**Wheeled humanoid service robot with tray: product brief**

**Who and why**
- For older people living at home and small care homes. It brings drinks and medicine to a chair or bed, and talks and shows messages on a screen.
- Buyers want a friendly figure with a face, not a trolley.

**Volume and cost**
- 2,000 a year.
- Factory cost at most €700, with tooling written off over three years.

**What it must do**
- Carry 2 kg: one 64 mm bottle with a 56 mm and a 46 mm jar.
- Offer the tray 450 to 600 mm above the floor.
- Drive at 0.4 m/s or more, and run 5 hours on a charge.
- Cross 7 mm door strips with a full tray.
- Turn its face 50° to each side, and nod 10° up and down.

**Limits**
- At most 1,050 mm high, 360 mm wide and 400 mm long.
- At most 14 kg empty, so that one carer can lift it.

**Safety and surroundings**
- Stand on a 10° tilt with a full tray (IEC 60335-1 stability test).
- Stop before a stair edge from full speed, also on a damp floor.
- One hand-operated stop ends all motion.
- A spilt drink must not reach the electronics.
- Indoors, 5 to 35 °C.

**Must fit**
- Our 7 inch touch panel: 165 × 104 × 5 mm, visible area 154 × 92 mm.
- Our Android board: 100 × 70 mm, holes 92 × 62 mm.
- Our 19 V charger (5.5 × 2.1 mm plug) and floor dock (contacts 56 mm apart, 63 mm high).

**Who makes it**
- We assemble, wire and test, and have a prototype workshop. Regional suppliers cast, extrude, machine, stamp, cut and form metal, mould and thermoform plastics and rubber, wind springs, plate, paint and populate circuit boards.

# The design

**What the brief turns into**

Empty mass is 12 kg by estimate, so 14 kg or 137 N with a full tray. I estimate the laden centre of mass at 29 mm ahead of the axle and 346 mm up. A tall figure on a short base makes stability the first problem, and the door strip sets the drive torque.

**Standing up on a short base**

1. *Two driven wheels and four castors.* Balancing on two wheels is out, because the robot would fall when stopped or flat. Two castors on the centre line would make a diamond. Its nearest edge is 74 mm from the laden centre of mass, and it tips at 12.1°. Castors at the corners give 104 mm: atan(104/346) = 16.7°.
2. *Castors bolted to the chassis.* If they were sprung, the figure would sway. The battery lies low, ahead of the axle.

**Keeping both tyres on the floor**

3. *One sprung rocker carries both drives.* Six rigid contacts would leave the tyres hanging over a dip. The rocker pivots 100 mm ahead of the axle and 69 mm up, and lets the wheels drop 6 mm and rise 4.4 mm. Four springs of 39 N act 18 and 42 mm from the pivot: 39 × (2 × 18 + 2 × 42) / 100 = 47 N. The drives' own weight adds about 14 N, so the tyres carry 61 N.
4. *The drives trail.* Forward pull adds 0.69 N of tyre load per newton. The price is that braking takes the same away.
5. *Gearmotors: 1.2 N m rated, 3 N m peak, 53 rpm.* On 180 mm wheels that is 0.5 m/s and 27 N of rated pull. A 40 mm castor roller needs 1.17 times its load to climb 7 mm. As the pull loads the tyres, 12 N stay on the rear pair and (137 × 29 + 12 × 124 − 41 × 20) / 133 = 35 N on the front pair, so the pull is 41 N, or 1.8 N m per wheel, within the peak. Tyre load is then 89 N, and the friction needed is 0.46.
6. *Two 6901 bearings per wheel.* The outer one lies in the tyre's mid-plane. The motor shaft floats in a D hole in the axle, so the gearbox sees no bending.

**Holding 2 kg without arm motors**

7. *The tray stands on a post.* Jointed arms would have to hold 2 kg at 150 mm ahead of the shoulders, 2.9 N m all day. The post does it without power, and the cost aim settles it. The arms are fixed shells whose fists close round the handlebar.
8. *Stainless post, 22.2 × 1.2 mm.* A push that tips the robot backward is 137 × 153 / 525 = 40 N at the handlebar. It gives at most 40 × 402 / 270 mm³ = 60 MPa at the lower bolt hole.
9. *Steel inside, plastic outside.* Two 19 mm square leg tubes join the chassis to a torso frame. The same tipping push, 28 N at 750 mm, gives 28 × 690 / 2 / 572 = 17 MPa in each. The figure's weight does not rest on the shells.

**A head that turns with its wires**

10. *Pan by a servo beside a hollow spindle.* A 1:1 gear pair leaves the 12 mm bore free for wires, so no slip ring is needed. Swinging a 0.8 kg head takes well under 0.1 N m, against 0.5 N m rated.
11. *Tilt about the head's centre.* If the mass lies 10 mm off, it asks 0.08 N m, against 0.6 N m rated. Travel is ±60° and ±15°.

**Stairs, spills and stopping**

12. *Five drop sensors look out and down from the tub's edge.* The three in front see a stair 135 mm or more before a front castor reaches it. At friction 0.5 the trailing tyres brake with 23 N: 1.75 J / 23 N = 76 mm. On a damp floor (0.3) it is 115 mm, plus about 12 mm of reaction. That would leave 8 mm, too tight for a fall, so the controller must cap speed, which the model still sets at 0.5 m/s, to 0.4 m/s: 115 × 0.64 + 10 = 84 mm. The two behind look at the floor about 168 mm behind the axle, and a rear castor reaches 124 mm, which leaves 44 mm. Reversing must therefore be held to 0.2 m/s: 115 × 0.16 + 5 = 23 mm.
13. *A latching stop button on the back* opens a relay that cuts all four drives. Computer and controller stay on. With the power merely cut the robot would coast, so a second relay on the motion board, not in the model yet, must drop out with the first and short both motors. At 0.4 m/s each then brakes with about 3 × 0.4 / 0.5 = 2.4 N m, or 53 N for the pair. The tyres grip only 23 N, which sets the pace down to 0.17 m/s: 14 × (0.4² − 0.17²) / 2 / 23 = 40 mm. From there the braking fades with the speed, over 14 × 0.17 / 133 = 18 mm.
14. *Kerbs* 8 mm high round the legs' deck openings and 4 mm round the post's are meant to keep liquid off the boards.
15. *Battery 11.1 V, 10 Ah.* 111 Wh / 18 W = 6.2 h, which leaves a fifth for losses and ageing.

**Shells at 2,000 a year**

16. *Injection-moulded ABS.* Thermoformed shells would need their screw bosses and lips added. Figure shells are 2.5 mm thick and base shells 3 mm. They split where a plain two-part mould can open; only the tub's charging ports need a slide. One pair of arm halves serves both sides and saves two moulds.
17. *Sheet steel is laser-cut and bent.* This avoids stamping dies, which serves the cost aim.

**Making**
- Moulded: shells and tray (ABS), lenses, forehead and ears (PC), runners and spring seats (acetal), hubs (PA6-GF30) with TPU tyres moulded on.
- Laser-cut and mostly bent, zinc plated: chassis, rocker, torso frame, brackets, yoke.
- Sawn tube: legs, post and sockets; the leg flanges and sockets are welded.
- Turned: axles, bearing blocks, spindle, spacers, pins.
- Bought: motors, servos, castors, bearings, battery, sensors, speakers, fan.
- Four own circuit boards: power, motion, chest, face.

**Assembly and service**
1. Fit nuts, post bridge, leg tubes and boards to the chassis.
2. Set springs and rocker, then the motors.
3. Add tub and castors. Run the power and stop leads up one leg, the data and servo leads up the other, plug in, and lower the deck.
4. Fit post, leg shells and torso frame.
5. Mount the finished neck and head, then the back. Plug in through the open chest, then close it.
6. Fit tray arm, handlebar, tray and arms.
7. Battery on its door, and wheels, go last and come off alone.

Servo leads part at in-line plugs on the torso frame, so a servo is changed without touching the leg looms. Opening the chest, however, means first removing arms and tray, and for that the bonded bar ends must be prised out.

**Check against the brief**
The model that follows still lacks the second relay, the speed caps and the changes asked for below under weak spots; it is not released without them.
- 2 kg and three containers: they fit, 64 + 56 + 46 = 166 mm side by side; the tray is 206 × 104 mm. The load gives the tray arm 20 × 50 / 86 = 12 MPa, and its steel yields above 140. The tray's front has no rim: whether bottles stay on under braking is to be tested, and if they don't, it needs one. Tray height: met, 536 mm.
- Speed: to be tested on a nearly empty battery; 0.5 m/s at 12 V and about 0.46 m/s at the battery's 11.1 V, but with its three cells down to 3.3 V each only 0.5 × 9.9 / 12 = 0.41 m/s. The stair cap is 0.4 m/s. Run time: to be tested; 5 h by calculation, with no margin beyond the fifth set aside.
- 7 mm strip: to be tested; it needs friction of about 0.46.
- Head: met, ±60° and ±15°.
- Size: met, 932 high, 320 wide, about 350 long from the tray's sensors to the base's rear edge. Mass: met by estimate, 12 kg.
- 10° tilt: to be tested. The figure first nods 2.6° onto the rocker's stop, so 12.6° stands against 16.7°.
- Stair edge: to be tested; when damp, 84 mm needed and 135 mm available driving forward at 0.4 m/s, 23 mm needed and about 44 mm available reversing at 0.2 m/s.
- Stop control: to be tested; it cuts power to every drive, but the wheels coast until the second relay is added. With that, stopping by calculation takes about 60 mm from 0.4 m/s. Spill: to be tested.
- 5 to 35 °C: to be tested, with a fan and back vents. The motion board runs hot at peak current, so the peak is for starts and door strips only.
- Panel, board, charger and dock: met; 165 × 104 × 5 mm behind a 154 × 92 mm window, holes 92 × 62 mm, a 5.5 × 2.1 mm jack, contacts 56 mm apart and 63 mm high.
- Cost: not costed; before release the parts must be priced against €700, with the moulds spread over 6,000 robots. Fixed arms, shared arm moulds and laser-cut steel serve it.

**Weak spots, accepted but for the first and third**
- About 16 N at 750 mm tips it forward: 137 × 88 / 750. The handlebar is no walking aid. This I do not accept: users will grab it, so it must be closed in until no hand fits round it, and the front castors and drop sensors must move forward by the 50 mm of length left: 137 × 138 / 750 = 25 N. A hand that steadies a person pushes harder than that, so it has to be tested that users no longer reach for it. This need is missed. Still to be worked out are the handlebar's closed form, and a chassis, tub and deck that reach 50 mm further forward, with the runners, sonars and post bridge that lie between the front castors.
- Strips higher than 8 mm slide up runners, which is untested.
- On its lower stop the rocker clears the battery strap by 0.5 mm. Bent sheet can vary by as much, so the rocker's bar must end 8 mm further forward, clear of the strap even when it swings back 2 mm on that stop.
- A dip under one wheel alone lightens that tyre, since one rocker carries both.
- The handlebar's inner screws need a long driver.
- Creases between the deck's and torso's rounded forms are sharp.

design.py (build123d, millimetres) builds the pieces and their assembly, and ends with product, the parts list, where each made piece names the folder of its shop programs. Its other words: bodies: what moves as one, the first standing still; joins: how the copies of a body hold; joints: a tree, each at 0 in the pose drawn; stops: copies that meet at the end of a range; couples: gears, screws, belts and cables; followers: pushed along until they touch; rolls: how it runs on the floor; springs: their two ends; cables: drawn only; order: each copy with the way it comes from, and how far; show: about six seconds of the product at work; along: threaded on before the wire is fixed; carries: the load of its use; yearly: how many are made in a year; spec: the ratings, loads, sizes and flows of such a product; drives: what moves each axis; tools: tool points with their payload. Part 1 of 4:

FILE: design.py
"""Companion robot: a figure with a chest screen and a handlebar tray, riding a two-wheel base."""

import math
from functools import cache
from itertools import accumulate

from build123d import *


X, Y, Z = Vector(1, 0, 0), Vector(0, 1, 0), Vector(0, 0, 1)
SIDES = (1, -1)  # the robot's left (+x), then its right


def tan(degrees):
    return math.tan(math.radians(degrees))


def paired(*points):
    """Each point and its mirror image across the middle plane."""
    return [Vector(s * p[0], *p[1:]) for p in points for s in SIDES]


def corners(across, along, at=(0, 0, 0)):
    """The corners of a level rectangle."""
    return [Vector(at) + Vector(i * across / 2, k * along / 2) for i in SIDES for k in SIDES]


def around(radius, angles, z=0):
    return [Vector(radius, 0, z).rotate(Axis.Z, a) for a in angles]


def symmetric(half):
    """The whole outline of a right half that is listed from the bottom up."""
    return [*half, *((-x, y) for x, y in half[::-1] if x)]


# Mouldings and sheet
WALL, BASE_WALL, THIN_WALL = 2.5, 3, 2
DRAFT, PIN_DRAFT, SHUT_OFF_DRAFT, ROOT_R = 1.5, 0.6, 3.5, 1
LIP_HEIGHT, LIP_PLAY = 1.5, 0.15
SEAM_WIDTH, SEAM_DEPTH = 1.2, 0.5
THIN_SHEET, FRAME_SHEET, PLATE, FLANGE_PLATE = 1.52, 2.66, 3.04, 4.76
BEND_R, CABLE_HOLE, LEAD_IN = 2, 14, 0.5

# Axes
AXLE_Z, WHEEL_X, WHEEL_D, WHEEL_WIDTH = 90, 136, 180, 30
SPINE_Y = 30  # legs, shoulders and neck stand in this plane
HEAD_Z, HEAD_R = 853, 78.5
PAN_RANGE, TILT_RANGE, PAN_STOP, TILT_STOP = 60, 15, 65, 18
LEG_X = 66
ARM_X, SHOULDER_Z = 128, 745
UPPER_ARM, UPPER_ARM_ANGLE, FOREARM, FOREARM_ANGLE = 152, 33, 150, 52
ELBOW = (-Z * UPPER_ARM).rotate(Axis.X, -UPPER_ARM_ANGLE)
FIST = ELBOW + (-Z * FOREARM).rotate(Axis.X, -FOREARM_ANGLE)
BAR_AT = Vector(0, SPINE_Y, SHOULDER_Z) + FIST
POST_LEAN, POST_D, POST_WALL = 4, 22.225, 1.2  # 7/8 inch tube

# Skin of the base. An outline is its right half, from one end of the centre line to the other.
TUB_Z, SEAM_Z, DECK_Z = 30, 80, 110
BASE_PLAN = [(0, -186), (45, -186), (90, -183), (128, -174), (149, -156), (155, -127), (153, -85), (152, -30), (152, 30), (152, 80),
             (148, 115), (128, 138), (90, 145), (45, 147), (0, 147)]
DECK_EDGE, TUB_EDGE = 16, 12
GUARD_R, GUARD_CROWN, GUARD_ARCH = 107, 24, WHEEL_D / 2 + 1
# Rows of a loft: height, centre in y, half width, depth in front, depth behind, fullness in front, fullness behind
RIDGE_ROWS = [(98, 8, 28, 121, 121, 5, 5), (110, 8, 25, 119, 119, 5, 5), (117, 8, 21, 115, 115, 5, 5), (121, 8, 12, 106, 106, 5, 5)]
RIDGE_RIBS, RIDGE_RIB_PITCH, RIDGE_RIB_Y, RIDGE_RIB = 6, 16, -32, (22, 3, 1)
LEG_KERB, POST_KERB = 8, 4  # they keep a spilt drink out of the deck's openings
POST_FOOT_ROWS = [(-8, 0, 57, 30, 30, 2, 2), (2, 0, 53, 28, 28, 2, 2), (15, -1, 39, 24, 24, 2, 2), (30, -2, 25, 20, 19, 2, 2),
                  (45, -3, 17, 17, 16, 2, 2), (57, -4, 15, 15, 15, 2, 2)]

# Skin of the figure
LEG_ROWS = [(98, 0, 36.5, 91, 40, 6, 3), (112, 0, 36.5, 91, 40, 6, 3), (124, 0, 36.5, 87, 40, 6, 3), (136, 0, 35, 68, 39, 5, 3),
            (152, 0, 34.5, 48, 38, 3.5, 2.8), (180, 0, 36, 40, 40, 2.8, 2.4), (228, 0, 40, 42, 45, 2.6, 2.3), (262, 0, 37, 43, 41, 2.6, 2.3),
            (284, 0, 39, 42, 39, 2.6, 2.3), (304, 0, 41, 47, 40, 2.6, 2.3), (335, 0, 41, 44, 42, 2.5, 2.3), (410, 0, 40, 44, 44, 2.4, 2.3),
            (480, 0, 35, 39, 39, 2.2, 2.2), (505, 0, 33, 36, 36, 2, 2), (540, 0, 33, 36, 36, 2, 2)]
LEG_TOP, THIGH = 499, (33.3, 36.4)
LEG_PANELS = [(312, 58, 56, 18), (140, 54, 36, 5)]  # knee cap and instep: height of the middle, width, height, corner
CHEST_RIM = [(0, 562), (40, 564), (74, 576), (93, 605), (97, 650), (98, 705), (98, 750), (96, 782), (81, 804), (46, 811), (0, 812)]
CHEST_FACE = [(0, 632), (32, 632), (60, 634), (79, 642), (86, 665), (86, 710), (86, 748), (82, 765), (68, 772), (40, 774), (0, 774)]
CHEST_BACK = [(0, 602), (28, 603), (52, 608), (66, 626), (72, 660), (77, 705), (81, 744), (82, 773), (71, 791), (40, 797), (0, 798)]
CHEST_SLOPES = (0, 0, 0, 0, 0, 0, 0, 0.5, 1, 1, 1)  # the shoulders slope down to the front
CHEST_DEPTH, CHEST_LEAN, BACK_DEPTH = 78, 10, 68
COLLAR_ROWS = [(z, 0, half, front, back, 2.45, 2.3) for z, half, front, back in
               ((-20, 74, 34, 30), (-12, 74, 37, 30), (-7, 73, 39, 30), (-3, 71.5, 39.5, 29), (0.5, 68, 37, 26), (2.5, 61, 30, 20), (3.5, 48, 16, 12))]
COLLAR_AT, COLLAR_LEAN, NECK_ROOM = (0, -30, 797), 22, 84  # the head swings within a ball of that radius
HIP_RIM = [(0, 503), (32, 505), (66, 507), (95, 510), (106, 525), (107, 552), (101, 590), (84, 628), (50, 650), (0, 655)]
HIP_FRONT, HIP_BACK, HIP_EDGE = 60, 54, 30
BELLY_Z, BELLY_R, BELLY_DEPTH, BELLY_EDGE, BELLY_SEAM_R = 580, 56, 91, 30, 44
SCREEN_Z, SCREEN_WINDOW = 711, (154, 92)
# A cap's rows are turned a quarter: height, shift to the torso, half depth, width outward, width inward
CAP_ROWS = [(-58, 0, 24, 22, 28, 2, 2), (-47, 0, 27.5, 25, 33, 2, 2), (-37, 0, 29.5, 27.5, 37, 2, 2), (-26, 2, 31.5, 31.5, 40, 2, 2), (-13, 6, 33.5, 37.5, 42, 2.1, 2.1),
            (0, 10, 34.5, 42, 42, 2.2, 2.2)]
CAP_DOME, CAP_FLAT, CAP_HEM, CAP_SLANT = 45, 29.5, 37, 20
CAP_SCREWS, CAP_PIN, CAP_GRIP, CAP_GAP = paired((18, 0, 18), (-16, 0, 31)), (-26, 0, -13.7), 0.05, (14, 30)
# The arm is drawn from its elbow, with the forearm hanging down. Upper arm: height, half width, depth in front, depth behind
ELBOW_BEND = FOREARM_ANGLE - UPPER_ARM_ANGLE
SHOULDER_AT = (Z * UPPER_ARM).rotate(Axis.X, ELBOW_BEND)
UPPER_ARM_ROWS = [(-22, 19, 14, 17), (-18, 25, 14, 22), (-12, 27.5, 15, 25.5), (-3, 28, 16, 27), (8, 28, 20, 27.5), (19, 28, 25, 28), (29, 27.5, 27, 28), (37, 26, 27.5, 27.5),
                  (55, 27, 28.5, 28.5), (80, 28.5, 30, 30), (100, 28, 29.5, 29.5), (120, 27.5, 29, 29), (128, 23, 25, 25), (136, 17.5, 20, 20), (146, 16, 18, 18), (154, 14.5, 16, 16),
                  (160, 11, 12, 12), (163, 6, 7, 7)]
FOREARM_LINE = [(0, 11), (1.5, 17), (6, 22.5), (15, 25), (32, 24.5), (60, 23), (90, 21.5), (104, 20.5), (112, 18), (118, 15), (128, 13)]  # along the limb, radius
FIST_R, FIST_LENGTH, FIST_FULLNESS = 26, 60, 2.3
ARM_SEAMS = (92, -42, -96)
JAW_FULLNESS = 2.3
NOSE_AT, NOSE_R, NOSE_HALF_LENGTH = (0, -71, -8), 9, 20

# Skin of the handlebar and tray
BAR_ROWS = [(-80, 0, 14, 14, 14, 2, 2), (-70, 0, 15, 15, 15, 2, 2), (-60, 0, 17.5, 17, 16.5, 2, 2), (-50, 0, 22, 19.5, 16.5, 2, 2), (-42, 0, 29, 22, 16.5, 2, 2),
            (-34, 0, 43, 24.5, 16.5, 2, 2), (-22, 0, 72, 27, 16.5, 2.1, 2.2), (-11, 0, 104, 28, 16.5, 2.3, 2.5),
            *((z, 0, 112, front, 16.5, 2.5, 2.5) for z, front in ((0, 26.5), (4, 24.5), (7.2, 19.5), (9, 14), (10.5, 8), (13, 5.5), (20, 5)))]  # about the post's axis
BAR_HALF, BAR_TIP, GRIP_D, GRIP_END = 102, -72, 15, 154
BAR_TILT = 4  # tray and handlebar are one moulding, which leaves its mould forward and upward by this angle
TRAY_SIZE, TRAY_CORNER, TRAY_Y, TRAY_Z, TRAY_RIM = (206, 104), 34, -120, 536, 10
TRAY_BACK = TRAY_Y + TRAY_SIZE[1] / 2 - BAR_AT.Y
TRAY_FLARE, TRAY_COVE, TRAY_EDGE, TRAY_RUN_OUT = 36, 10, 0.8, (14, 46)  # behind the bar: where the rim leaves the floor, and where it has its height
UNDER_TRAY_ROWS = [(-42, 0, 10, 6, 8, 2, 2), (-32, 0, 28, 7, 24, 2, 2.6), (-22, 0, 44, 8, 42, 2, 2.8), (-10, 0, 54, 8, 63, 2, 2.8), (3, 0, 62, 8, 84, 2, 2.8),
                   (12, 0, 66, 8, 92, 2, 2.8), (26, 0, 69, 8, 96, 2, 2.8)]

# Screws: pilot, boss, clearance hole and well for each thread-forming size; holes for the machine screws
SCREW_SEATS = {2.2: (1.7, 4.8, 2.6, 5.5), 2.9: (2.3, 6, 3.4, 7), 3.5: (2.8, 7, 4, 8.4), 4.2: (3.3, 8.4, 4.6, 9.6)}
WELL_WALL, WELL_FLOOR = 1.6, 2.5
CLEAR = {3: 3.4, 4: 4.5, 5: 5.5}
CLINCH_HOLE, CLINCH_HEIGHT = {3: 4.2, 4: 5.4, 5: 6.4}, 2
DIAGONALS = (45, 135, 225, 315)

# Chassis and what stands on it
CHASSIS_Z, CHASSIS_HALF = 52, 107
CHASSIS_TOP = CHASSIS_Z + PLATE
CHASSIS_PLAN = [(92, -166.5), (92, -157), (CHASSIS_HALF, -157), (CHASSIS_HALF, 133.5), (60, 133.5), (60, 122)]  # the tub's ports rise between the rear castors' tongues
RAIL_X, RAIL_Y, RAIL_LENGTH, RAIL_TOP = 113.5, -90, 122, 80
TUB_MOUNTS = paired((97, -98, CHASSIS_Z), (99, 10, CHASSIS_Z), (97, 72, CHASSIS_Z))
SIDE_LOOM_X = 90
TIE_D, TIE_HOLES = 4, paired((SIDE_LOOM_X, -84, CHASSIS_Z), (SIDE_LOOM_X, -74, CHASSIS_Z))
DECK_SCREWS = paired((132, -112, 84), (104, -167, 84), (123, 114, 84))
BATTERY_SIZE, BATTERY_Y, BATTERY_PLAY, PAD = (112, 68, 38), -58, 0.6, 4  # the pad is 6 thick before it is squeezed
BATTERY_WINDOW, BATTERY_SOCKET, BATTERY_PLUG, PLUG_NOSE = (120, 76), Vector(12, 25, BATTERY_SIZE[2]), (18, 10, 8), (14, 6, 6)
STRAP_WIDTH, STRAP_HALF, STRAP_TOP = 30, 78, BATTERY_SIZE[2] + PAD - PLATE
DOOR_SIZE, DOOR_WALL, DOOR_SCREWS = (148, 78), 18, corners(135, 50, (0, BATTERY_Y, CHASSIS_Z))
STRAP_SCREWS = paired((70, BATTERY_Y, CHASSIS_TOP))
BOARD, BASE_BOARD_SIZE, BASE_BOARD_HOLES, BASE_STANDOFF = 1.6, (104, 68), (64, 38), 12
POWER_BOARD_AT, MOTION_BOARD_AT = paired((54, 88, CHASSIS_Z + BASE_STANDOFF))
BASE_BOARD_SCREWS = corners(*BASE_BOARD_HOLES, POWER_BOARD_AT) + corners(*BASE_BOARD_HOLES, MOTION_BOARD_AT)

# The castors are fast to the chassis. Both drives trail on one sprung rocker, so that their pull presses the tyres down
ROCKER_X, ROCKER_RANGE, PIVOT, STOP_ARM, STOP_PLAY = 118, (-3.5, 2.5), Vector(0, -100, 69), 55, 0.4  # the wheels drop 6 and rise 4.4
ROCKER_Z, ROCKER_FRONT, ROCKER_BACK, ROCKER_BAR, ROCKER_TAB_X = 98, -154, -68, 36, 84
ROCKER_CHEEK = [(ROCKER_FRONT, 94), (ROCKER_FRONT, 82), (-112, 55), (29, 55), (29, 108), (-28, 108), (-58, 94)]
PIVOT_BUSH, PIVOT_SLEEVE = (12, 14, 4, 20, 1), (11.9, 5.3, 6)  # bore, outside, length, flange, its thickness; outside, bore, length
PIVOT_SCREWS = [PIVOT + (s * RAIL_X, y, 0) for s in SIDES for y in (0, STOP_ARM)]
# Four springs of 39 N lift the rocker's tabs and follow them from stop to stop. The screws only guide the seats, and keep them until the rocker is in;
# a thin nut jams each against its clinch nut
SPRING_WIRE, SPRING_D, SPRING_COILS, SPRING_FREE, SPRING_X = 1.4, 14, 9, 57, 96
SPRING_ARMS, SPRING_RISE = (18, 42), 3  # ahead of the pivot; from the seat up to the screw's head
SPRING_SEAT, SPRING_SLOT = (5.3, 10.6, 6, 16, 2), (14, 11.5)  # bore, spigot, length, flange, its thickness; the tab's slot for a head
SPRING_FITTED = ROCKER_Z - CHASSIS_TOP - 2 * SPRING_SEAT[4]
SPRING_FEET = paired(*((SPRING_X, PIVOT.Y - arm, CHASSIS_TOP) for arm in SPRING_ARMS))
SPRING_TOPS = [Vector(p.X, p.Y, ROCKER_Z) for p in SPRING_FEET]
SPRING_SCREWS = [p + Z * SPRING_RISE for p in SPRING_TOPS]

# Wheel drive. Gearmotor face: 37 mm type, M3 on a 31 circle, 6 mm D shaft in a 12 boss 7 off centre
MOTOR_X, MOTOR_D, MOTOR_LENGTH, MOTOR_OFFSET, MOTOR_BOSS = ROCKER_X - PLATE, 37, 76, 7, 12
MOTOR_SHAFT, MOTOR_SHAFT_LENGTH, MOTOR_FLAT = 6, 21, 2.5
MOTOR_CLOCK = 25  # the body hangs forward of its shaft, and so sinks past the leg's flange
MOTOR_RELIEF, MOTOR_RELIEFS = (32, 18, 1), paired((102, -4))  # under the deck: the risen gearbox stays 1.5 clear
MOTOR_HOLES = [p - X * MOTOR_OFFSET for p in around(15.5, (30, 90, 150, 210, 270, 330))]
MOTOR_SCREWS, BLOCK_SCREWS = MOTOR_HOLES[1:5], around(21, (88, 272))
WHEEL_BEARING, WHEEL_SPACER, MOTOR_PILOT = (12, 24, 6, 15.8), 3, 6  # 6901: bore, outside, width, inner ring
BLOCK_D, BLOCK_FLANGE, BLOCK_LIP, SHOULDER = 28, (50, 4), 21, 2
BLOCK_DEPTH = MOTOR_PILOT + 2 * WHEEL_BEARING[2] + WHEEL_SPACER
AXLE_X, AXLE_COLLAR, AXLE_FLANGE, AXLE_BORE, AXLE_SOCKET = 121.5, 15.5, (28, 4), 7, (3.6, 14.8)
AXLE_CLIP = (11.5, 1, 1.8)  # DIN 471 for a 12 shaft: groove, thickness, width
HUB_FACE, HUB_RIBS, RIM_R, SPOKES, HUB_WASHER, HUB_SCREWS = 13.5, 5, 85, 10, 28, around(10, DIAGONALS)  # the screws' tips run 1.5 clear of the block
HUB_CAP_D, HUB_CAP_HEIGHT, HUB_CAP_SCREWS = 68, 10.5, around(22, (90, 270))

# A castor under each corner of the chassis, and the bridge that carries the post
CASTOR_SPOTS = paired((70, -145, CHASSIS_Z), (82, 112, CHASSIS_Z))
CASTOR_PLATE, CASTOR_HOLES, CASTOR_TRAIL, ROLLER_D, CASTOR_ROOM = 40, 30, 12, 40, (64, 10)
BRIDGE_Y, BRIDGE_SIZE, PILLAR_PITCH, PILLAR = -137, (86, 52), (68, 36), (12, CLEAR[4], 26)
PILLARS = corners(*PILLAR_PITCH, (0, BRIDGE_Y, CHASSIS_TOP))
BRIDGE_Z, ACCESS_D = CHASSIS_TOP + PILLAR[2], 9
POST_FOOT_SCREWS = paired((PILLAR_PITCH[0] / 2, BRIDGE_Y, DECK_Z))

# A runner inboard of each castor clears a rug, slides up a high sill, and leaves the roller the last 8
RUNNER_LINE = [(-37, TUB_Z), (-35, 17), (-11, 8), (-1, 8), (7, 13.5), (8, TUB_Z)]  # from the roller's contact; above the floor
RUNNER_INSET, RUNNER_WIDTH, RUNNER_EDGE, RUNNER_EAR = 53, 11, 3.5, 9
RUNNER_HOLES = paired((10, -16, TUB_Z))
RUNNERS = paired(*((at.X - RUNNER_INSET, at.Y + CASTOR_TRAIL, 0) for at in CASTOR_SPOTS[::2]))
RUNNER_SCREWS = [at + p for at in RUNNERS for p in RUNNER_HOLES]

# Sensors and ports of the base
SONAR_D, SONAR_LENGTH, SONAR_RIM, SONAR_Z, SONAR_PITCH = 11, 9, 13, 68, 25
SONAR_PAIRS = [((0, -150), 0), ((113, -133), 40), ((-113, -133), -40)]  # a point behind each pair, and its heading
RANGER_AT, RANGER_SIZE, RANGER_HOLES, RANGER_SOCKET = Vector(-65, -130, CHASSIS_Z + BASE_STANDOFF), (32, 52), (24, 44), (4.5, 6, 6)
RANGER_SCREWS, RANGER_SOCKETS = corners(*RANGER_HOLES, RANGER_AT), corners(22, 9) + corners(22, 27)
# The drop sensors look out and down from the tub's lower edge: 135 or more ahead of the front castors, and outside both tyres
DROP_D, DROP_LENGTH, DROP_Z, FAR_DROP_Z = 10, 10, 33.5, 38
DROP_SENSORS = [((0, -150), 0, FAR_DROP_Z), *(((s * x, y), s * heading, z) for x, y, heading, z in ((110, -137, 45, FAR_DROP_Z), (108, 104, 155, DROP_Z)) for s in SIDES)]
PORT = Plane((0, 142, 63), x_dir=X, z_dir=(0, 1, -tan(DRAFT)))
PORT_WIDTH, PORT_TOP, SWITCH_X, SWITCH_HOLE, JACK_X, CONTACT_X, LAMP_X, LAMP_D = 120, 10, 47, (19.2, 12.9), -51, 28, -39, 5

# Post, its sockets and the tray's arm
BAR_PLACE, BAR_LEAN = Pos(BAR_AT) * Rot(-BAR_TILT, 0, 0), POST_LEAN + BAR_TILT
TRAY_FLOOR = Plane(BAR_PLACE.inverse() * Pos(0, BAR_AT.Y, TRAY_Z))
POST_WAY = Z.rotate(Axis.X, POST_LEAN)
SOCKET_D, SOCKET_WALL = 25.4, 1.4
TRAY_ARM_Z, TRAY_ARM_WIDTH, TRAY_ARM_NOSE, TRAY_ARM_RISER, TRAY_ARM_TAIL = 505, 56, 16, 22, 74
POST_BOTTOM, POST_FOOT_AT, POST_TOP = (BAR_AT + POST_WAY * ((z - BAR_AT.Z) / POST_WAY.Z) for z in (BRIDGE_Z + PLATE, DECK_Z, TRAY_ARM_Z))
LOWER_SOCKET, LOWER_BOLT, UPPER_SOCKET, UPPER_BOLT, POST_GAP, POST_BOLT_HOLE = 48, 39, 36, 14, 1.5, 5.1
POST_LENGTH = round((POST_TOP - POST_BOTTOM).length - 2 * POST_GAP)
POST_HOLES = (LOWER_BOLT - POST_GAP, (POST_TOP - POST_BOTTOM).length - UPPER_BOLT - POST_GAP)
BAR_BOLT = Vector(0, SOCKET_D / 2, -UPPER_BOLT)
BOLT_SEAT = Plane(BAR_PLACE.inverse() * Pos(POST_TOP) * Rot(POST_LEAN, 0, 0) * Pos(BAR_BOLT) * Rot(-90, 0, 0))
BOLT_SLEEVE, BOLT_WELL, BAR_SCREWS = (5.2, 9, WELL_FLOOR + 1, 12, 1), 15, paired((21, 2, -28), (84, 0, -1))
BAR_SONARS, BAR_BARREL = paired((SONAR_PITCH / 2, -29.5, -9.5)), 14.5
SONAR_PLUG, SONAR_PLUGS = (18, 8, 7), [POST_TOP + at for at in paired((25, 4, PLATE))]
BAR_END_D, BAR_END_WIDTH, BAR_END_X, BAR_END_PLUG = 35, 6, 152, 16

# Leg tubes and torso frame
LEG_TUBE, LEG_TUBE_WALL, LEG_FLANGE, LEG_BOLTS = 19.05, 1.5, 54, 40
LEG_SCREW_Z = (178, 330, 470)
FRAME_Z, FRAME_Y, FRAME_X, NECK_Z = 542, 34, 88, 739
LEG_TUBE_Z, LEG_TUBE_LENGTH = CHASSIS_TOP + FLANGE_PLATE, FRAME_Z - CHASSIS_TOP - 2 * FLANGE_PLATE
HIP_PORTS, HIP_PORT_D = paired((22, 0, FRAME_Z)), 22  # they pass the looms with their plugs
SHELF_WIDTH, SHELF_BACK, CHEEK_TOP, CHEEK_HEIGHT, CHEEK_FRONT = 112, 54, 760, 42, -14
SHELF_SCREWS = [Vector(x, 45, NECK_Z) for x in (-40, 0, 40)]
SHOULDER_PORT, BRACKET_WIDTH, BRACKET_FLANGE, BRACKET_TIP, BRACKET_SCREW_X = 28, 24, 22, 11, 6
BRACKET_BOLTS = [Vector(FRAME_X - ARM_X, 15, s * 6) for s in SIDES]
TORSO_SCREWS = paired((70, -32, 770), (72, -26, 574), (14, -23, 526))
BACK_MOUNTS = paired((46, FRAME_Y, 604), (46, FRAME_Y, 700))
HOST_Z, HOST_SIZE, HOST_HOLES, HOST_STANDOFF, FRAME_WINDOW = 652, (100, 70), (92, 62), 10, (64, 124)
HOST_SCREWS = [Vector(p.X, FRAME_Y, HOST_Z + p.Y) for p in corners(*HOST_HOLES)]
# The host's keyed sockets: x, and upper (1) or lower (-1) row
HOST_SOCKETS = {"chest": (-27, 1), "camera": (-9, 1), "face": (9, 1), "screen": (27, 1),
                "serial": (-32, -1), "right speaker": (-16, -1), "fan": (0, -1), "left speaker": (16, -1), "power": (32, -1)}
# In-line plugs on the front of the frame part the leg looms from the servos and the stop button
TORSO_PLUG = (8, 22, 7)
TORSO_PLUGS = {name: Vector(x, FRAME_Y - FRAME_SHEET, HOST_Z) for name, x in (("pan", 73), ("tilt", -60), ("stop", 59))}
BACK_SEAT_Y = BACK_DEPTH - WALL - 7
SPEAKERS, SPEAKER_D, SPEAKER_EARS = paired((46, BACK_SEAT_Y, HOST_Z)), 36, 46
SPEAKER_SCREWS = [p + Z * s * SPEAKER_EARS / 2 for p in SPEAKERS for s in SIDES]
FAN_SIZE, FAN_DEPTH, FAN_HOLES, VENT, VENT_PITCH = 40, 10, 32, 2, 4.5  # 40 mm fan
FAN_SCREWS = [Vector(p.X, BACK_SEAT_Y, HOST_Z + p.Y) for p in corners(FAN_HOLES, FAN_HOLES)]
STOP_AT, STOP_D = Vector(0, BACK_DEPTH, 716), 16

# Chest
SCREEN = Plane((0, -CHEST_DEPTH, SCREEN_Z), x_dir=X, z_dir=(0, -1, tan(CHEST_LEAN)))
BEZEL = 3
SCREEN_MODULE, SCREEN_DROP, CHEST_SEAT_Y = (165, 104, 5), 3, -56
CLAMP_X, CLAMP_WIDTH, CLAMP_Z = 46, 16, (649, 767)
CLAMP_SCREWS = paired(*((CLAMP_X, CHEST_SEAT_Y, z) for z in CLAMP_Z))
SENSOR_Z, SENSOR_D, MIC_X, MIC_Z, DOT_Z, DOT_D = 767, 10.4, 15, 768, 775.5, 2.4
MIC_HEIGHT, MIC_GASKET = 2.2, (6, 3, 1)  # the gasket is 1.5 thick before it is squeezed
MIC_TUBES = paired((MIC_X, CHEST_SEAT_Y - MIC_HEIGHT - MIC_GASKET[2], MIC_Z))
CHEST_BOARD_SIZE, CHEST_BOARD_Z = (66, 26), 760
CHEST_BOARD_SCREWS = paired((28, CHEST_SEAT_Y, SENSOR_Z))

# Neck. Servo: standard 40 x 20 case, holes 48 x 10, disc horn with M3 on a 14 circle
NECK_TOP, NECK_PLATE_HALF, NECK_PLATE_FRONT = NECK_Z + PLATE, 58, -42
NECK_BEARING, NECK_SPACER = (20, 32, 7, 23.8), 10  # 6804
HOUSING_D, HOUSING_FLANGE, HOUSING_LIP, HOUSING_DEPTH = 38, (56, 5), 27, 2 * NECK_BEARING[2] + NECK_SPACER
HOUSING_SCREWS = around(24.5, DIAGONALS)
SERVO_CASE, SERVO_TOP, SERVO_EAR, HORN_FACE, HORN_D, HORN = (40, 20, 37), 7.5, 2.5, 11, 20, 2.5
SERVO_MIDDLE = (SERVO_CASE[0] - SERVO_CASE[1]) / 2
SERVO_SCREWS, HORN_SCREWS = corners(48, 10, (SERVO_MIDDLE, 0, 0)), around(7, DIAGONALS)
MODULE, TEETH, GEAR_WIDTH, BACKLASH, MESH_SETTING = 1, 40, 8, 0.2, 0.8
GEAR_TOP, GEAR_HUB, STOP_LUG_R, STOP_LUG_ANGLE = NECK_TOP - HORN_FACE, HORN_FACE - 0.2, 17.2, 20
SPINDLE_Z, SPINDLE_BORE, SPINDLE_FLAT, SPINDLE_NECK, SPINDLE_FLANGE, SPINDLE_RECESS = 719, 12, 8.8, 23, (37, 5), (16.5, 1.5)
CIRCLIP = (19, 1.2, 2.6)  # DIN 471 for a 20 shaft: groove, thickness, width
YOKE_Z, YOKE_HALF, YOKE_PIVOT_X, HEAD_CHEEK_X, HEAD_CHEEK_R, HEAD_FRAME_Y = -28, 18, -27, 30, 13, -34
YOKE_SERVO_X, YOKE_SCREWS = HEAD_CHEEK_X - HORN_FACE - SERVO_EAR, around(14.5, (65, 115, 245, 295))
BUSH = (6, 8, 5, 12, 1)  # bore, outside, length, flange, its thickness
PAN_SERVO = Plane((MODULE * TEETH, 0, NECK_TOP), x_dir=-Y, z_dir=-Z)
TILT_SERVO = Plane((HEAD_CHEEK_X - HORN_FACE, 0, 0), x_dir=Y, z_dir=X)

# Head, from its centre
EYE, MOUTH = (28.5, 20.5, 14, 18), (0, -49.5, 12.5, 9.5)  # x, z and half axes, seen from the front
LENS_PLAY, LENS_FLANGE, LENS_BACK = 0.1, 2.5, 1.2
BROW_Z, FACE_HALF, FACE_TOP, FACE_BOTTOM, TEMPLE_Z, FACE_DOTS = 57, 53, 43, -49, 54, paired((48.5, 41.5))
EAR_D, EAR_PLUG, EAR_RISE, OVERLAY = 22, 12, 12, 1.6
FOREHEAD_LEAN, FOREHEAD_PLAN = 35, [(0, -11), (30, -9.5), (48, 21.5), (30, 25.5), (14, 17.5), (0, 20)]  # seen from that angle ahead of the crown
HOOD_FRONT, HOOD_LEAN, HOOD_R, HOOD_FALL, HOOD_LIP = (0, -54.5, 58), 24, 76, 10, 1.5
HOOD_ARCH = [(38, -9), (29, -0.5), (22, 6), (15, 14), (8, 18.5), (0, 20)]  # a bell, from the foot of its front
HOOD_DOTS = paired((9.5, 12, -0.9))
HEAD_SCREWS, HEAD_FRAME_SCREWS = paired((48, -19, 42), (48, -25, -42)), paired((52, HEAD_FRAME_Y, 22), (52, HEAD_FRAME_Y, -22))
BAFFLE_Y, CAMERA_AT, CAMERA_D = -45, Vector(0, -31, 63), 7  # the camera looks through the flat of the hood
BAFFLE_SCREWS, CAMERA_SCREWS = [*paired((22, BAFFLE_Y, -16)), Vector(0, BAFFLE_Y, 36)], paired((11, CAMERA_AT.Y, CAMERA_AT.Z - 6))
BAFFLE_PLAN = [(15, -62), (30, -20), (46, 4), (46, 32), (36, 44)]
FACE_BOARD_PLAN = [(13, -57), (29, -20), (41, 4), (41, 32), (33, 42)]
CHEST_SOCKET, FACE_SOCKET = (0, -6), (0, -4)


# ---------------------------------------------------------------- Free-form bodies

def lofted(rings, inset, spacing=None):
    """A smooth solid with flat ends through closed rings of points, moved inward by inset all over."""
    count, last, wires = len(rings[0]), len(rings) - 1, []
    for i, ring in enumerate(rings):
        before, after, points = rings[max(i - 1, 0)], rings[min(i + 1, last)], []
        end = (ring[count // 3] - ring[0]).cross(ring[2 * count // 3] - ring[0]).normalized() * (-1 if i else 1)
        for k, point in enumerate(ring):
            behind, ahead = point - ring[k - 1], ring[(k + 1) % count] - point
            inward = (after[k] - before[k]).cross(behind / behind.length**2 + ahead / ahead.length**2).normalized()
            if i in (0, last):
                inward = (inward + end) / (1 + inward.dot(end))
            points.append(point + inward * inset)
        wires.append(Wire([Edge.make_spline(points, periodic=True, parameters=spacing or list(range(count + 1)))]))
    return Solid.make_loft(wires)


def even(rows, count):
    """Rows at even steps, on curves that pass through the given ones and never overshoot them."""
    steps = [math.hypot(b[0] - a[0], max(abs(v - u) for u, v in zip(a[1:5], b[1:5]))) for a, b in zip(rows, rows[1:])]
    rates = [[(v - u) / h for u, v in zip(a, b)] for a, b, h in zip(rows, rows[1:], steps)]
    slopes = [rates[0], *([2 * p * q / (p + q) if p * q > 0 else 0 for p, q in zip(a, b)] for a, b in zip(rates, rates[1:])), rates[-1]]
    out = []
    for i in range(count):
        s, k = i * sum(steps) / (count - 1), 0
        while k < len(steps) - 1 and s > steps[k]:
            s, k = s - steps[k], k + 1
        t, h = s / steps[k], steps[k]
        out.append([(1 + 2 * t) * (1 - t) ** 2 * a + t * (1 - t) ** 2 * h * p + t * t * (3 - 2 * t) * b + t * t * (t - 1) * h * q
                    for a, b, p, q in zip(rows[k], rows[k + 1], slopes[k], slopes[k + 1])])
    return out


def domed(rows, height, ridge=0):
    """The rows, closed by a dome of that height; ridge is the half length of its crest."""
    z, y, half, front, back, *fullness = rows[-1]
    turns = [math.radians(a) for a in (15, 30, 45, 60, 72, 82)]
    return rows + [(z + height * math.sin(t), y, ridge + (half - ridge) * math.cos(t), front * math.cos(t), back * math.cos(t), *fullness) for t in turns]


def oval_point(turn, fullness):
    """A point of the unit superellipse."""
    c, s = math.cos(turn), math.sin(turn)
    r = (abs(c) ** fullness + abs(s) ** fullness) ** (-1 / fullness)
    return r * c, r * s


def column(rows, inset, count, lean=0, seam=90):
    """An upright loft through oval rows. Its flanks lean in from the middle plane by the draft angle lean."""
    rings = []
    for z, y, half, front, back, full_front, full_back in even(rows, count):
        rings.append([])
        for turn in (math.radians(a) for a in range(seam, seam + 360, 10)):
            depth, fullness = (back, full_back) if math.sin(turn) > 0 else (front, full_front)
            u, v = oval_point(turn, fullness)
            rings[-1].append(Vector(u * (half - abs(v) * depth * tan(lean)), y + v * depth, z))
    return lofted(rings, inset)


def drawn_in(outline, edge):
    """The outline, smaller by edge on all four sides."""
    wide, low, high = max(x for x, _ in outline), outline[0][1], outline[-1][1]
    return [(x * (1 - edge / wide), low + edge + (y - low) * (1 - 2 * edge / (high - low))) for x, y in outline]


def cushion(rim, below, above, inset, seam=0, slopes=None):
    """A body that is widest at its rim, in the XY plane, and rounds off with draft to a flat face (x, y, z) below and above; slopes flatten the upper flanks."""
    def closed(half):
        ring = [Vector(*p) for p in half] + [Vector(-p[0], *p[1:]) for p in half[-2:0:-1]]
        return ring[seam:] + ring[:seam]

    def flank(start, end, slope, t):
        rise, run = Z * end.Z, end - Z * end.Z - start
        straight = (1 - min(1.1 * run.length / rise.length, 0.5)) * (1 - 0.7 * slope)
        first = start + rise * straight + run.normalized() * rise.length * straight * tan(DRAFT)
        second = end - run * (0.6 - 0.4 * slope) - rise.normalized() * run.length * 0.03
        return start * (1 - t) ** 3 + first * 3 * t * (1 - t) ** 2 + second * 3 * t * t * (1 - t) + end * t**3

    rim, stations = closed(rim), [(k / 12) ** 1.2 for k in range(1, 13)]
    full, flat = [0] * len(rim), [p.Y for p in closed([(0, slope) for slope in slopes or [0] * len(above)])]
    lower, upper = ([[flank(*ends, t) for ends in zip(rim, closed(face), shares)] for t in stations] for face, shares in ((below, full), (above, flat)))
    spacing = [0, *accumulate((b - a).length for a, b in zip(rim, rim[1:] + rim[:1]))]
    return lofted([*lower[::-1], rim, *upper], inset, spacing)


def level(outline, z):
    return [(x, y, z) for x, y in outline]


# ---------------------------------------------------------------- Skins: each link's outer body, less inset

@cache
def base_skin(inset):
    floor, top = level(drawn_in(BASE_PLAN, TUB_EDGE), TUB_Z - SEAM_Z), level(drawn_in(BASE_PLAN, DECK_EDGE), DECK_Z - SEAM_Z)
    return Pos(0, 0, SEAM_Z) * cushion(BASE_PLAN, floor, top, inset)


def drafted_slot(crown, straight, draft=DRAFT):
    """A slot along Y with round ends, widest in the middle."""
    waist = crown + straight * tan(draft)
    with BuildSketch() as plan:
        with BuildLine():
            for s in SIDES:
                Polyline((s * crown, -straight), (s * waist, 0), (s * crown, straight))
                ThreePointArc((crown, s * straight), (0, s * (straight + crown)), (-crown, s * straight))
        make_face()
    return plan.face()


def guard_section(inset):
    return drafted_slot(GUARD_CROWN - inset, GUARD_R - GUARD_CROWN)


@cache
def deck_skin(inset):
    skirt = AXLE_Z - SEAM_Z + 5
    with BuildPart() as guard:
        revolve(guard_section(inset).split(Plane.XZ, Keep.BOTTOM), Axis.X, 180)
        loft([guard_section(inset), Pos(0, 0, -skirt) * guard_section(inset - skirt * tan(DRAFT))], ruled=True)
    with BuildPart() as skin:
        add(base_skin(inset))
        with Locations([(s * WHEEL_X, 0, AXLE_Z) for s in SIDES]):
            add(guard.part)
        add(column(RIDGE_ROWS, inset, 8))
    return skin.part


@cache
def post_foot_skin(inset):
    return column(POST_FOOT_ROWS, inset, 8)


@cache
def leg_skin(inset):
    return column(LEG_ROWS, inset, 40, SHUT_OFF_DRAFT)


@cache
def chest_skin(inset):
    face = [(x, z, CHEST_DEPTH + (SCREEN_Z - z) * tan(CHEST_LEAN)) for x, z in CHEST_FACE]
    return Plane.XZ * cushion(CHEST_RIM, level(CHEST_BACK, -BACK_DEPTH), face, inset, len(CHEST_RIM) - 1, CHEST_SLOPES)


@cache
def belly_skin(inset):
    rim = [(BELLY_R * math.sin(k * math.pi / 6), BELLY_Z - BELLY_R * math.cos(k * math.pi / 6)) for k in range(7)]
    face = drawn_in(rim, BELLY_EDGE)
    return Plane.XZ * cushion(rim, level(face, -BELLY_EDGE), level(face, BELLY_DEPTH), inset)


@cache
def torso_skin(inset):
    hip_face = drawn_in(HIP_RIM, HIP_EDGE)
    with BuildPart() as skin:
        add(chest_skin(inset))
        add(Plane.XZ * cushion(HIP_RIM, level(hip_face, -HIP_BACK), level(hip_face, HIP_FRONT), inset, len(HIP_RIM) - 1))
        add(belly_skin(inset))
        add(Pos(COLLAR_AT) * Rot(COLLAR_LEAN, 0, 0) * column(COLLAR_ROWS, inset, 16))  # the collar: a soft ring that sinks into the shoulders
        with BuildSketch(Plane.XY.offset(LEG_TOP - 10 + inset)):  # the legs end under these stubs, and so come off alone
            with Locations(paired((LEG_X, 0))):
                Ellipse(THIGH[1] - inset, THIGH[0] - inset, rotation=90)
        extrude(amount=60 - 2 * inset)
    return skin.part


@cache
def cap_skin(inset):
    """An egg, which curves back in to the arm."""
    with BuildPart() as egg:
        add(Rot(0, 0, 90) * column(domed(CAP_ROWS, CAP_DOME), inset, 22, seam=0))
        for s in SIDES:  # its crown has draft from the seam
            split(bisect_by=Plane((0, 0, CAP_DOME - 0.5 - inset), z_dir=(0, s * tan(DRAFT), -1)))
    return egg.part


@cache
def upper_arm_skin(inset):
    """It swells to a sleeve at the elbow, and falls in at the front to take the forearm's cuff."""
    return column([(z, -max(z, 0) * tan(ELBOW_BEND), *sizes, 2, 2) for z, *sizes in UPPER_ARM_ROWS], inset, 44)


def limb(line, inset):
    """A limb that hangs from the origin, turned from its line."""
    curve = Edge.make_spline([Vector(r, -s) for s, r in line])
    points = [curve @ (k / 40) + (curve % (k / 40)).cross(Z) * inset for k in range(41)]
    with BuildPart() as part:
        with BuildSketch(Plane.YZ):
            with BuildLine():
                Spline(points)
                Polyline(points[0], (0, points[0].Y), (0, points[-1].Y), points[-1])
            make_face()
        revolve(axis=Axis.Z)
    return part.part


def fist(inset):
    """A ball, longer than wide, and fuller at the knuckles than at the wrist."""
    r, half = FIST_R - inset, FIST_LENGTH / 2 - inset
    outline = [oval_point(math.radians(a), 2 if a > 0 else FIST_FULLNESS) for a in range(-90, 91, 15)]
    with BuildPart() as part:
        with BuildSketch(Plane.YZ):
            with BuildLine():
                Spline([(u * r, v * half) for u, v in outline], tangents=[(1, 0), (-1, 0)])
                Line((0, -half), (0, half))
            make_face()
        revolve(axis=Axis.Z)
    return part.part


def barrel(radius, width, edge, inset):
    """A round-edged drum about X, which has draft from its middle."""
    r, half = radius - inset, width / 2 - inset
    with BuildPart() as part:
        with BuildSketch() as profile:
            Polygon(*symmetric([(half, 0), (half, r - half * tan(DRAFT)), (0, r)]), align=None)
            fillet(profile.vertices().group_by(Axis.Y)[1], edge - inset)
        revolve(axis=Axis.X)
    return part.part


@cache
def arm_skin(inset):
    with BuildPart() as skin:
        add(upper_arm_skin(inset))
        add(limb(FOREARM_LINE, inset))
        add(Pos(0, 0, -FOREARM) * fist(inset))
    return skin.part


@cache
def skull(inset):
    """A ball above the equator, with a fuller jaw below."""
    r = HEAD_R - inset
    jaw = [Vector(oval_point(math.radians(-a), JAW_FULLNESS)) * r for a in range(0, 91, 15)]
    with BuildPart() as part:
        with BuildSketch(Plane.YZ):
            with BuildLine():
                RadiusArc((0, r), (r, 0), r)
                Spline(jaw, tangents=[(0, -1), (-1, 0)])
                Line((0, -r), (0, r))
            make_face()
        revolve(axis=Axis.Z)
    return part.part


@cache
def head_skin(inset):
    with BuildPart() as skin:
        add(skull(inset))
        with BuildSketch(Plane(NOSE_AT, x_dir=Y, z_dir=X)):
            Ellipse(NOSE_R - inset, NOSE_HALF_LENGTH - inset)
            split(bisect_by=Plane.YZ)
        revolve(axis=Axis(NOSE_AT, Z))
    return skin.part


def on_post(rows):
    return [(z, y - z * tan(BAR_LEAN), *sizes) for z, y, *sizes in rows]


@cache
def bar_skin(inset):
    """The winged handlebar; its flat top lies in the tray's floor."""
    with BuildPart() as skin:
        add(column(on_post(BAR_ROWS), inset, 44))
        with BuildSketch():
            Polygon(*symmetric([(BAR_HALF - inset - abs(y) * tan(DRAFT), y) for y in (-50, 0, 50)]), align=None)
        extrude(amount=100, both=True, mode=Mode.INTERSECT)
        split(bisect_by=TRAY_FLOOR.offset(-inset), keep=Keep.BOTTOM)
        Cylinder(GRIP_D / 2 - inset, 2 * (GRIP_END + 5 - inset), rotation=(0, 90, 40))
    return skin.part


@cache
def bar_back_skin(inset):
    """The same, with the belly that hides the tray's arm."""
    return bar_skin(inset) + column(on_post(UNDER_TRAY_ROWS), inset, 20)


# ---------------------------------------------------------------- Features of mouldings; add_... and cut_... work on the open BuildPart

def peg(at, way, d, length, draft=0):
    """A round peg from at along way, which widens by its draft."""
    plane = Plane(at, z_dir=way)
    return Solid.make_cone(d / 2, d / 2 + length * tan(draft), length, plane) if draft else Solid.make_cylinder(d / 2, length, plane)


def reach(solid, at, way):
    """How far it is from a point inside a solid to its surface."""
    return min(d for p, _ in solid.find_intersection_points(Axis(at, way)) if (d := (p - at).dot(way)) > 0)


@cache
def hollow(skin, wall):
    return skin(0) - skin(wall)


def add_half_shell(skin, wall, parting, joint=None, pull=None):
    """The shell on the side that the parting plane faces, with a "lip" or a "rebate" along its rim."""
    def outline(inset):
        return skin(inset) & Face.make_rect(2000, 2000, parting)

    pull = pull or parting.z_dir
    add(hollow(skin, wall))
    split(bisect_by=parting)
    if joint == "lip":
        extrude((outline(wall / 2) - outline(wall - 0.2)).faces(), LIP_HEIGHT, dir=-pull)
    elif joint == "rebate":
        extrude(outline(wall / 2 - LIP_PLAY).faces(), LIP_HEIGHT + 2 * LIP_PLAY, dir=pull, mode=Mode.SUBTRACT)


def add_bosses(skin, wall, spots, way, screw):
    """Cored screw bosses from their end faces at spots along way to the wall."""
    pilot, outside = SCREW_SEATS[screw][:2]
    depths = [reach(skin(wall), at, way) for at in spots]
    add([peg(at, way, outside, depth + outside, PIN_DRAFT) & skin(wall / 2) for at, depth in zip(spots, depths)])
    add([peg(at, way, pilot, min(depth, 10 * pilot), -PIN_DRAFT) for at, depth in zip(spots, depths)], mode=Mode.SUBTRACT)


def add_wells(skin, wall, spots, way, hole, bore):
    """Wells that are open to the outside along way; their floors stand at spots."""
    lengths = [reach(skin(0), at, way) + 2 * bore for at in spots]
    add([peg(at, way, bore + 2 * WELL_WALL, length, PIN_DRAFT) & skin(wall / 2) for at, length in zip(spots, lengths)])
    add([peg(at + way * WELL_FLOOR, way, bore, length, PIN_DRAFT) for at, length in zip(spots, lengths)], mode=Mode.SUBTRACT)
    cut_holes(spots, way, hole, WELL_FLOOR)


def cut_holes(spots, way, d, depth):
    add([peg(at, way, d, depth) for at in spots], mode=Mode.SUBTRACT)


def edges_in(builder, plane):
    return [edge for edge in builder.edges() if all(abs(plane.to_local_coords(edge @ t).Z) < 0.001 for t in (0, 0.3, 0.7))]


def turned(profile):
    """The solid of a profile (radius, height) about Z."""
    with BuildPart() as part:
        with BuildSketch(Plane.XZ):
            Polygon(*profile, align=None)
        revolve(axis=Axis.Z)
    return part.part


def d_section(d, flat):
    """A circle with a flat toward +x."""
    with BuildSketch() as shape:
        Circle(d / 2)
        split(bisect_by=Plane.YZ.offset(flat), keep=Keep.BOTTOM)
    return shape.sketch


FRONT, BACK = Plane((0, 0, 0), x_dir=X, z_dir=-Y), Plane((0, 0, 0), x_dir=X, z_dir=Y)

ABOVE_SEAM, BELOW_SEAM = Plane.XY.offset(SEAM_Z), -Plane.XY.offset(SEAM_Z)
ON_PLANE, UNDER_PLANE = (Align.CENTER, Align.CENTER, Align.MIN), (Align.CENTER, Align.CENTER, Align.MAX)


# ---------------------------------------------------------------- Shells of the base

def wheel_arches(grow=0):
    r = GUARD_ARCH + grow
    with BuildPart() as arches:
        with BuildSketch(Plane((WHEEL_X + 12, 0, AXLE_Z), x_dir=Y, z_dir=X)):
            with BuildLine():
                ThreePointArc((r, 0), (0, r), (-r, 0))
                Polyline((-r, 0), (-r - 1, -20), (r + 1, -20), (r, 0))
            make_face()
        extrude(amount=80)
        mirror(about=Plane.YZ)
    return arches.solids()


def deck_openings(grow=0):
    """What the legs' flanges and the post's cross bolt pass when the deck is raised, each with the height of its kerb."""
    with BuildSketch() as leg:
        RectangleRounded(LEG_FLANGE + 1.5 + 2 * grow, LEG_FLANGE + 1.5 + 2 * grow, 8 + grow)
    with BuildSketch() as post:
        SlotOverall(2 * SOCKET_D + 2 * grow, SOCKET_D + 6 + 2 * grow)
    return [*((Pos(at) * leg.face(), LEG_KERB) for at in paired((LEG_X, SPINE_Y, DECK_Z))), (Pos(POST_FOOT_AT) * post.face(), POST_KERB)]


def deck_cores(grow=0):
    """The room inside the kerbs."""
    return [Solid.extrude_taper(Pos(0, 0, -BASE_WALL - 1) * outline, Z * (BASE_WALL + 1 + height - grow), PIN_DRAFT) for outline, height in deck_openings(grow + 0.1)]


def make_deck():
    cores, kerbs = deck_cores(), deck_openings(WELL_WALL)
    with BuildPart() as deck:
        add_half_shell(deck_skin, BASE_WALL, ABOVE_SEAM, "rebate")
        add(wheel_arches(), mode=Mode.SUBTRACT)
        with BuildSketch(Plane.XY.offset(DECK_Z - BASE_WALL)):
            with Locations(MOTOR_RELIEFS):
                Rectangle(*MOTOR_RELIEF[:2])
        extrude(amount=MOTOR_RELIEF[2], taper=30, mode=Mode.SUBTRACT)
        add_bosses(base_skin, BASE_WALL, DECK_SCREWS, Z, 3.5)
        with BuildSketch(Plane.XY.offset(RIDGE_ROWS[-1][0])):
            with Locations((0, RIDGE_RIB_Y)):
                with GridLocations(0, RIDGE_RIB_PITCH, 1, RIDGE_RIBS):
                    SlotOverall(*RIDGE_RIB[:2])
        extrude(amount=RIDGE_RIB[2], taper=20)
        for outline, height in kerbs:
            extrude(outline, height, dir=Z, taper=PIN_DRAFT + 1)
        add(cores, mode=Mode.SUBTRACT)
        cut_holes(POST_FOOT_SCREWS, -Z, SCREW_SEATS[2.9][2], BASE_WALL)
    return deck.part


@cache
def tub_skin(inset):
    with BuildPart() as skin:
        add(base_skin(inset))
        with BuildSketch(PORT.offset(-inset)):  # flat recess for the switch and the charging ports
            Polygon(*symmetric([(PORT_WIDTH / 2 + inset, -PORT_TOP - inset), (PORT_WIDTH / 2 + 3 + inset, 40)]), align=None)
        extrude(amount=20, mode=Mode.SUBTRACT)
    return skin.part


def tub_seat(behind, heading, z, aside=0):
    """Where a sensor's rim bears on the tub, and the way it looks."""
    way = (-Y).rotate(Axis.Z, heading)
    start = Vector(*behind, z) + way.cross(Z) * aside
    return max(base_skin(0).find_intersection_points(Axis(start, way)), key=lambda hit: way.dot(hit[0]))


@cache
def base_sonars():
    return [tub_seat(*pair, SONAR_Z, s * SONAR_PITCH / 2) for pair in SONAR_PAIRS for s in SIDES]


@cache
def drop_sensors():
    return [tub_seat(*sensor) for sensor in DROP_SENSORS]


def wheel_notches(grow=0):
    with BuildPart() as notches:
        with BuildSketch(Plane.XY.offset(SEAM_Z + 5)):
            with Locations(paired((ROCKER_X + 36.5, 0))):
                Rectangle(80 + 2 * grow, WHEEL_D + 10 + 2 * grow)
        extrude(amount=SEAM_Z - TUB_Z + 10, dir=-Z, taper=SHUT_OFF_DRAFT)
    return notches.solids()


def castor_rooms(grow=0):
    """What the rollers sweep; the rear ones notch the tub's wall."""
    d, height = CASTOR_ROOM
    return [peg((at.X, at.Y, TUB_Z + height + grow), -Z, d + 2 * grow, height + 1, 3) for at in CASTOR_SPOTS]


def moulded_tub():
    with BuildPart() as tub:
        add_half_shell(tub_skin, BASE_WALL, BELOW_SEAM, "lip")
        add(wheel_notches(), mode=Mode.SUBTRACT)
        add_wells(base_skin, BASE_WALL, DECK_SCREWS, -Z, *SCREW_SEATS[3.5][2:])
        add_wells(base_skin, BASE_WALL, TUB_MOUNTS, -Z, *SCREW_SEATS[4.2][2:])
        add(castor_rooms(), mode=Mode.SUBTRACT)
        pilot, outside = SCREW_SEATS[2.9][:2]  # the runners' bosses bear on the chassis
        add([peg((p.X, p.Y, CHASSIS_Z), -Z, outside, CHASSIS_Z - TUB_Z - 1, PIN_DRAFT) for p in RUNNER_SCREWS])
        add([peg(p, Z, pilot - 0.1, CHASSIS_Z - TUB_Z, PIN_DRAFT) for p in RUNNER_SCREWS], mode=Mode.SUBTRACT)
        with BuildSketch(Plane.XY.offset(TUB_Z)):  # a notch in each front castor's room passes the driver for the post foot
            with Locations(paired((POST_FOOT_SCREWS[0].X + ACCESS_D / 2, BRIDGE_Y))):
                SlotCenterToCenter(ACCESS_D, ACCESS_D)
        extrude(amount=BASE_WALL, mode=Mode.SUBTRACT)
        for grow, draft, mode in ((1 + THIN_WALL, PIN_DRAFT, Mode.ADD), (1, -PIN_DRAFT, Mode.SUBTRACT)):  # the battery's shaft
            with BuildSketch(Plane.XY.offset(TUB_Z)):
                with Locations((0, BATTERY_Y)):
                    RectangleRounded(*(size + 2 * grow for size in DOOR_SIZE), 6 + grow)
            extrude(amount=CHASSIS_Z - TUB_Z - 0.5, taper=draft, mode=mode)
        with BuildSketch(PORT):
            with Locations((SWITCH_X, 0)):
                Rectangle(*SWITCH_HOLE)
            with Locations((JACK_X, 0)):
                Circle(4.1)
            with Locations((LAMP_X, 0)):
                Circle(LAMP_D / 2 + 0.05)
            with Locations(paired((CONTACT_X, 0))):
                Circle(CLEAR[4] / 2)
        extrude(amount=-BASE_WALL, mode=Mode.SUBTRACT)
    return tub.part


def make_tub():
    with BuildPart() as tub:
        add(moulded_tub())
        add([peg(at + way, -way, SONAR_D, SONAR_LENGTH) for at, way in base_sonars()], mode=Mode.SUBTRACT)
        add([peg(at + way, -way, DROP_D, DROP_LENGTH) for at, way in drop_sensors()], mode=Mode.SUBTRACT)
    return tub.part


def runner_skin(inset):
    """A keel with drafted flanks and a rounded sole, open above."""
    (front, top), *sole, (back, _) = RUNNER_LINE
    with BuildPart() as skin:
        with BuildSketch(Plane.YZ) as side:
            Polygon((front, top + 10), *sole, (back, top + 10), align=None)
            fillet(side.vertices().sort_by(Axis.Y)[:-2], 5)
            if inset:
                offset(amount=-inset)
        extrude(amount=RUNNER_WIDTH, both=True)
        for s in SIDES:
            split(bisect_by=Plane((s * (RUNNER_WIDTH / 2 - inset), 0, top), z_dir=(-s, 0, tan(1))))
        split(bisect_by=Plane.XY.offset(top + inset), keep=Keep.BOTTOM)
        flanks = skin.faces().sort_by(SortBy.AREA)[-2:]
        fillet([edge for edge in flanks.edges() if edge.center().Z < top - 1], RUNNER_EDGE - inset)
    return skin.part


def make_sill_runner():
    with BuildPart() as runner:
        add(runner_skin(0))
        with BuildSketch(Plane.XY.offset(TUB_Z)):
            with Locations((0, RUNNER_HOLES[0].Y)):
                SlotCenterToCenter(2 * RUNNER_HOLES[0].X, RUNNER_EAR)
        extrude(amount=WALL, dir=-Z, taper=DRAFT)
        add(runner_skin(WALL), mode=Mode.SUBTRACT)
        cut_holes(RUNNER_HOLES, -Z, SCREW_SEATS[2.9][2], WALL)
    return runner.part


def make_spring_seat():
    bore, spigot, length, flange, thickness = SPRING_SEAT
    return turned([(bore / 2, 0), (flange / 2, 0), (flange / 2 - 0.05, thickness), (spigot / 2, thickness), (spigot / 2 - LEAD_IN, length), (bore / 2 + 0.06, length)])


def make_post_foot():
    height, shift = POST_FOOT_ROWS[-1][:2]
    with BuildPart() as foot:
        add_half_shell(post_foot_skin, WALL, Plane.XY)
        cut_holes([(0, shift, height)], -Z, POST_D + 0.8, WALL)
        add_bosses(post_foot_skin, WALL, [p - POST_FOOT_AT for p in POST_FOOT_SCREWS], Z, 2.9)
    return foot.part


def rim_line():
    """The crowned face of the rim, with the ridge that keys the tyre."""
    half = WHEEL_WIDTH / 2
    return [(RIM_R - 1, -half), (RIM_R, -1), (RIM_R + 1.2, -0.7), (RIM_R + 1.2, 0.7), (RIM_R, 1), (RIM_R - 1, half)]


def make_hub():
    """Its boss is centred on the axle's flange, and its web is clamped between that and a steel washer."""
    half, web, ring, seat = WHEEL_WIDTH / 2, HUB_FACE - WALL, HUB_CAP_D / 2, AXLE_FLANGE[0] / 2 + 0.1
    mouth = web - HUB_RIBS - 0.5
    with BuildPart() as hub:
        add(turned([(0, web), (seat, web), (seat + 0.1, mouth + LEAD_IN), (seat + 0.1 + LEAD_IN, mouth), (seat + WALL - 0.1, mouth), (seat + WALL, web),
                    (RIM_R - 3.4, web), (RIM_R - 3, -half), *rim_line(), (RIM_R - 3, half), (RIM_R - 3.4, HUB_FACE),
                    (ring + 1.8, HUB_FACE), (ring + 1.6, half), (ring, half), (ring, HUB_FACE), (0, HUB_FACE)]))
        fillet([edge for edge in edges_in(hub, Plane.XY.offset(web)) if edge.radius > seat + 1], ROOT_R)
        add([peg(at, Z, 7, 2, 10) for at in paired((ring + 1, 0, HUB_FACE))], mode=Mode.SUBTRACT)  # room for the vestige of the cap's gate
        with BuildSketch(Plane.XY.offset(web)):
            with PolarLocations((RIM_R - 2 + seat + 1) / 2, SPOKES):
                Rectangle(RIM_R - 3 - seat, 1.8)
        extrude(amount=HUB_RIBS, dir=-Z, taper=1)
        pilot, outside = SCREW_SEATS[2.9][:2]
        add([peg(at + Z * web, -Z, outside, 4.8, -1) for at in HUB_CAP_SCREWS])
        add([peg(at + Z * HUB_FACE, -Z, pilot - 0.1, WALL + 4.8, PIN_DRAFT) for at in HUB_CAP_SCREWS], mode=Mode.SUBTRACT)
        cut_holes([at + Z * web for at in HUB_SCREWS], Z, CLEAR[4] - 0.2, WALL)
        with BuildSketch(Plane.XY.offset(web)):
            with PolarLocations((ring + RIM_R) / 2, SPOKES, 180 / SPOKES):
                SlotOverall(34, 5)
        extrude(amount=WALL, mode=Mode.SUBTRACT)
    return hub.part


def make_tyre():
    half, edge = WHEEL_WIDTH / 2, WHEEL_D / 2 - 2.5
    with BuildPart() as tyre:
        with BuildSketch(Plane.XZ) as tread:
            with BuildLine():
                Polyline((edge, -half), *rim_line(), (edge, half))
                ThreePointArc((edge, half), (WHEEL_D / 2, 0), (edge, -half))
            make_face()
            fillet(tread.vertices().group_by(Axis.X)[-1], 2)
        revolve(axis=Axis.Z)
    return tyre.part


def drum(d, height, edge, inset):
    """A drafted drum with a rounded top edge."""
    body = peg((0, 0, 0), Z, d - 2 * inset, height - inset, -1)
    return body.fillet(edge - inset, body.edges().filter_by(GeomType.CIRCLE).sort_by(Axis.Z)[-1:])


def hub_cap_skin(inset):
    return drum(HUB_CAP_D - 0.4, HUB_CAP_HEIGHT, 7, inset)


def make_hub_cap():
    with BuildPart() as cap:
        add(hollow(hub_cap_skin, THIN_WALL))
        add_wells(hub_cap_skin, THIN_WALL, HUB_CAP_SCREWS, Z, *SCREW_SEATS[2.9][2:])
    return cap.part


def make_battery_door():
    """A tray that lifts the pack into the chassis; its wall lines the window, so that the pack meets no steel."""
    with BuildPart() as door:
        for grow, draft, mode in ((BATTERY_PLAY + THIN_WALL, PIN_DRAFT, Mode.ADD), (BATTERY_PLAY, -PIN_DRAFT, Mode.SUBTRACT)):
            with BuildSketch():
                RectangleRounded(*(size + 2 * grow for size in BATTERY_SIZE[:2]), 4 + grow)
            extrude(amount=DOOR_WALL, taper=draft, mode=mode)
        with BuildSketch():
            RectangleRounded(*DOOR_SIZE, 6)
        extrude(amount=WALL, dir=-Z, taper=DRAFT)
        outline = max(door.faces().filter_by(Plane.XY), key=lambda face: face.outer_wire().length).outer_wire()
        fillet([edge for edge in edges_in(door, Plane.XY) if edge not in outline.edges()], ROOT_R)
        with BuildSketch():
            with Locations([(p.X, p.Y - BATTERY_Y) for p in DOOR_SCREWS]):
                Circle(CLEAR[4] / 2)
            with Locations(paired((DOOR_SIZE[0] / 2, 0))):  # clear of the strap's nuts
                SlotOverall(18, 10)
        extrude(amount=-WALL, mode=Mode.SUBTRACT)
    return door.part


# ---------------------------------------------------------------- Shells of the figure

def add_leg_half(parting, joint):
    add_half_shell(leg_skin, WALL, parting, joint)
    split(bisect_by=Plane((0, 0, DECK_Z + 0.6), z_dir=Z - parting.z_dir * tan(PIN_DRAFT)))
    split(bisect_by=Plane((0, 0, LEG_TOP), z_dir=-Z - parting.z_dir * tan(DRAFT)))


def leg_screws(side):
    """Where the bosses (-1) and the wells (1) bear on the leg's tube."""
    return [Vector(0, side * LEG_TUBE / 2, z) for z in LEG_SCREW_Z]
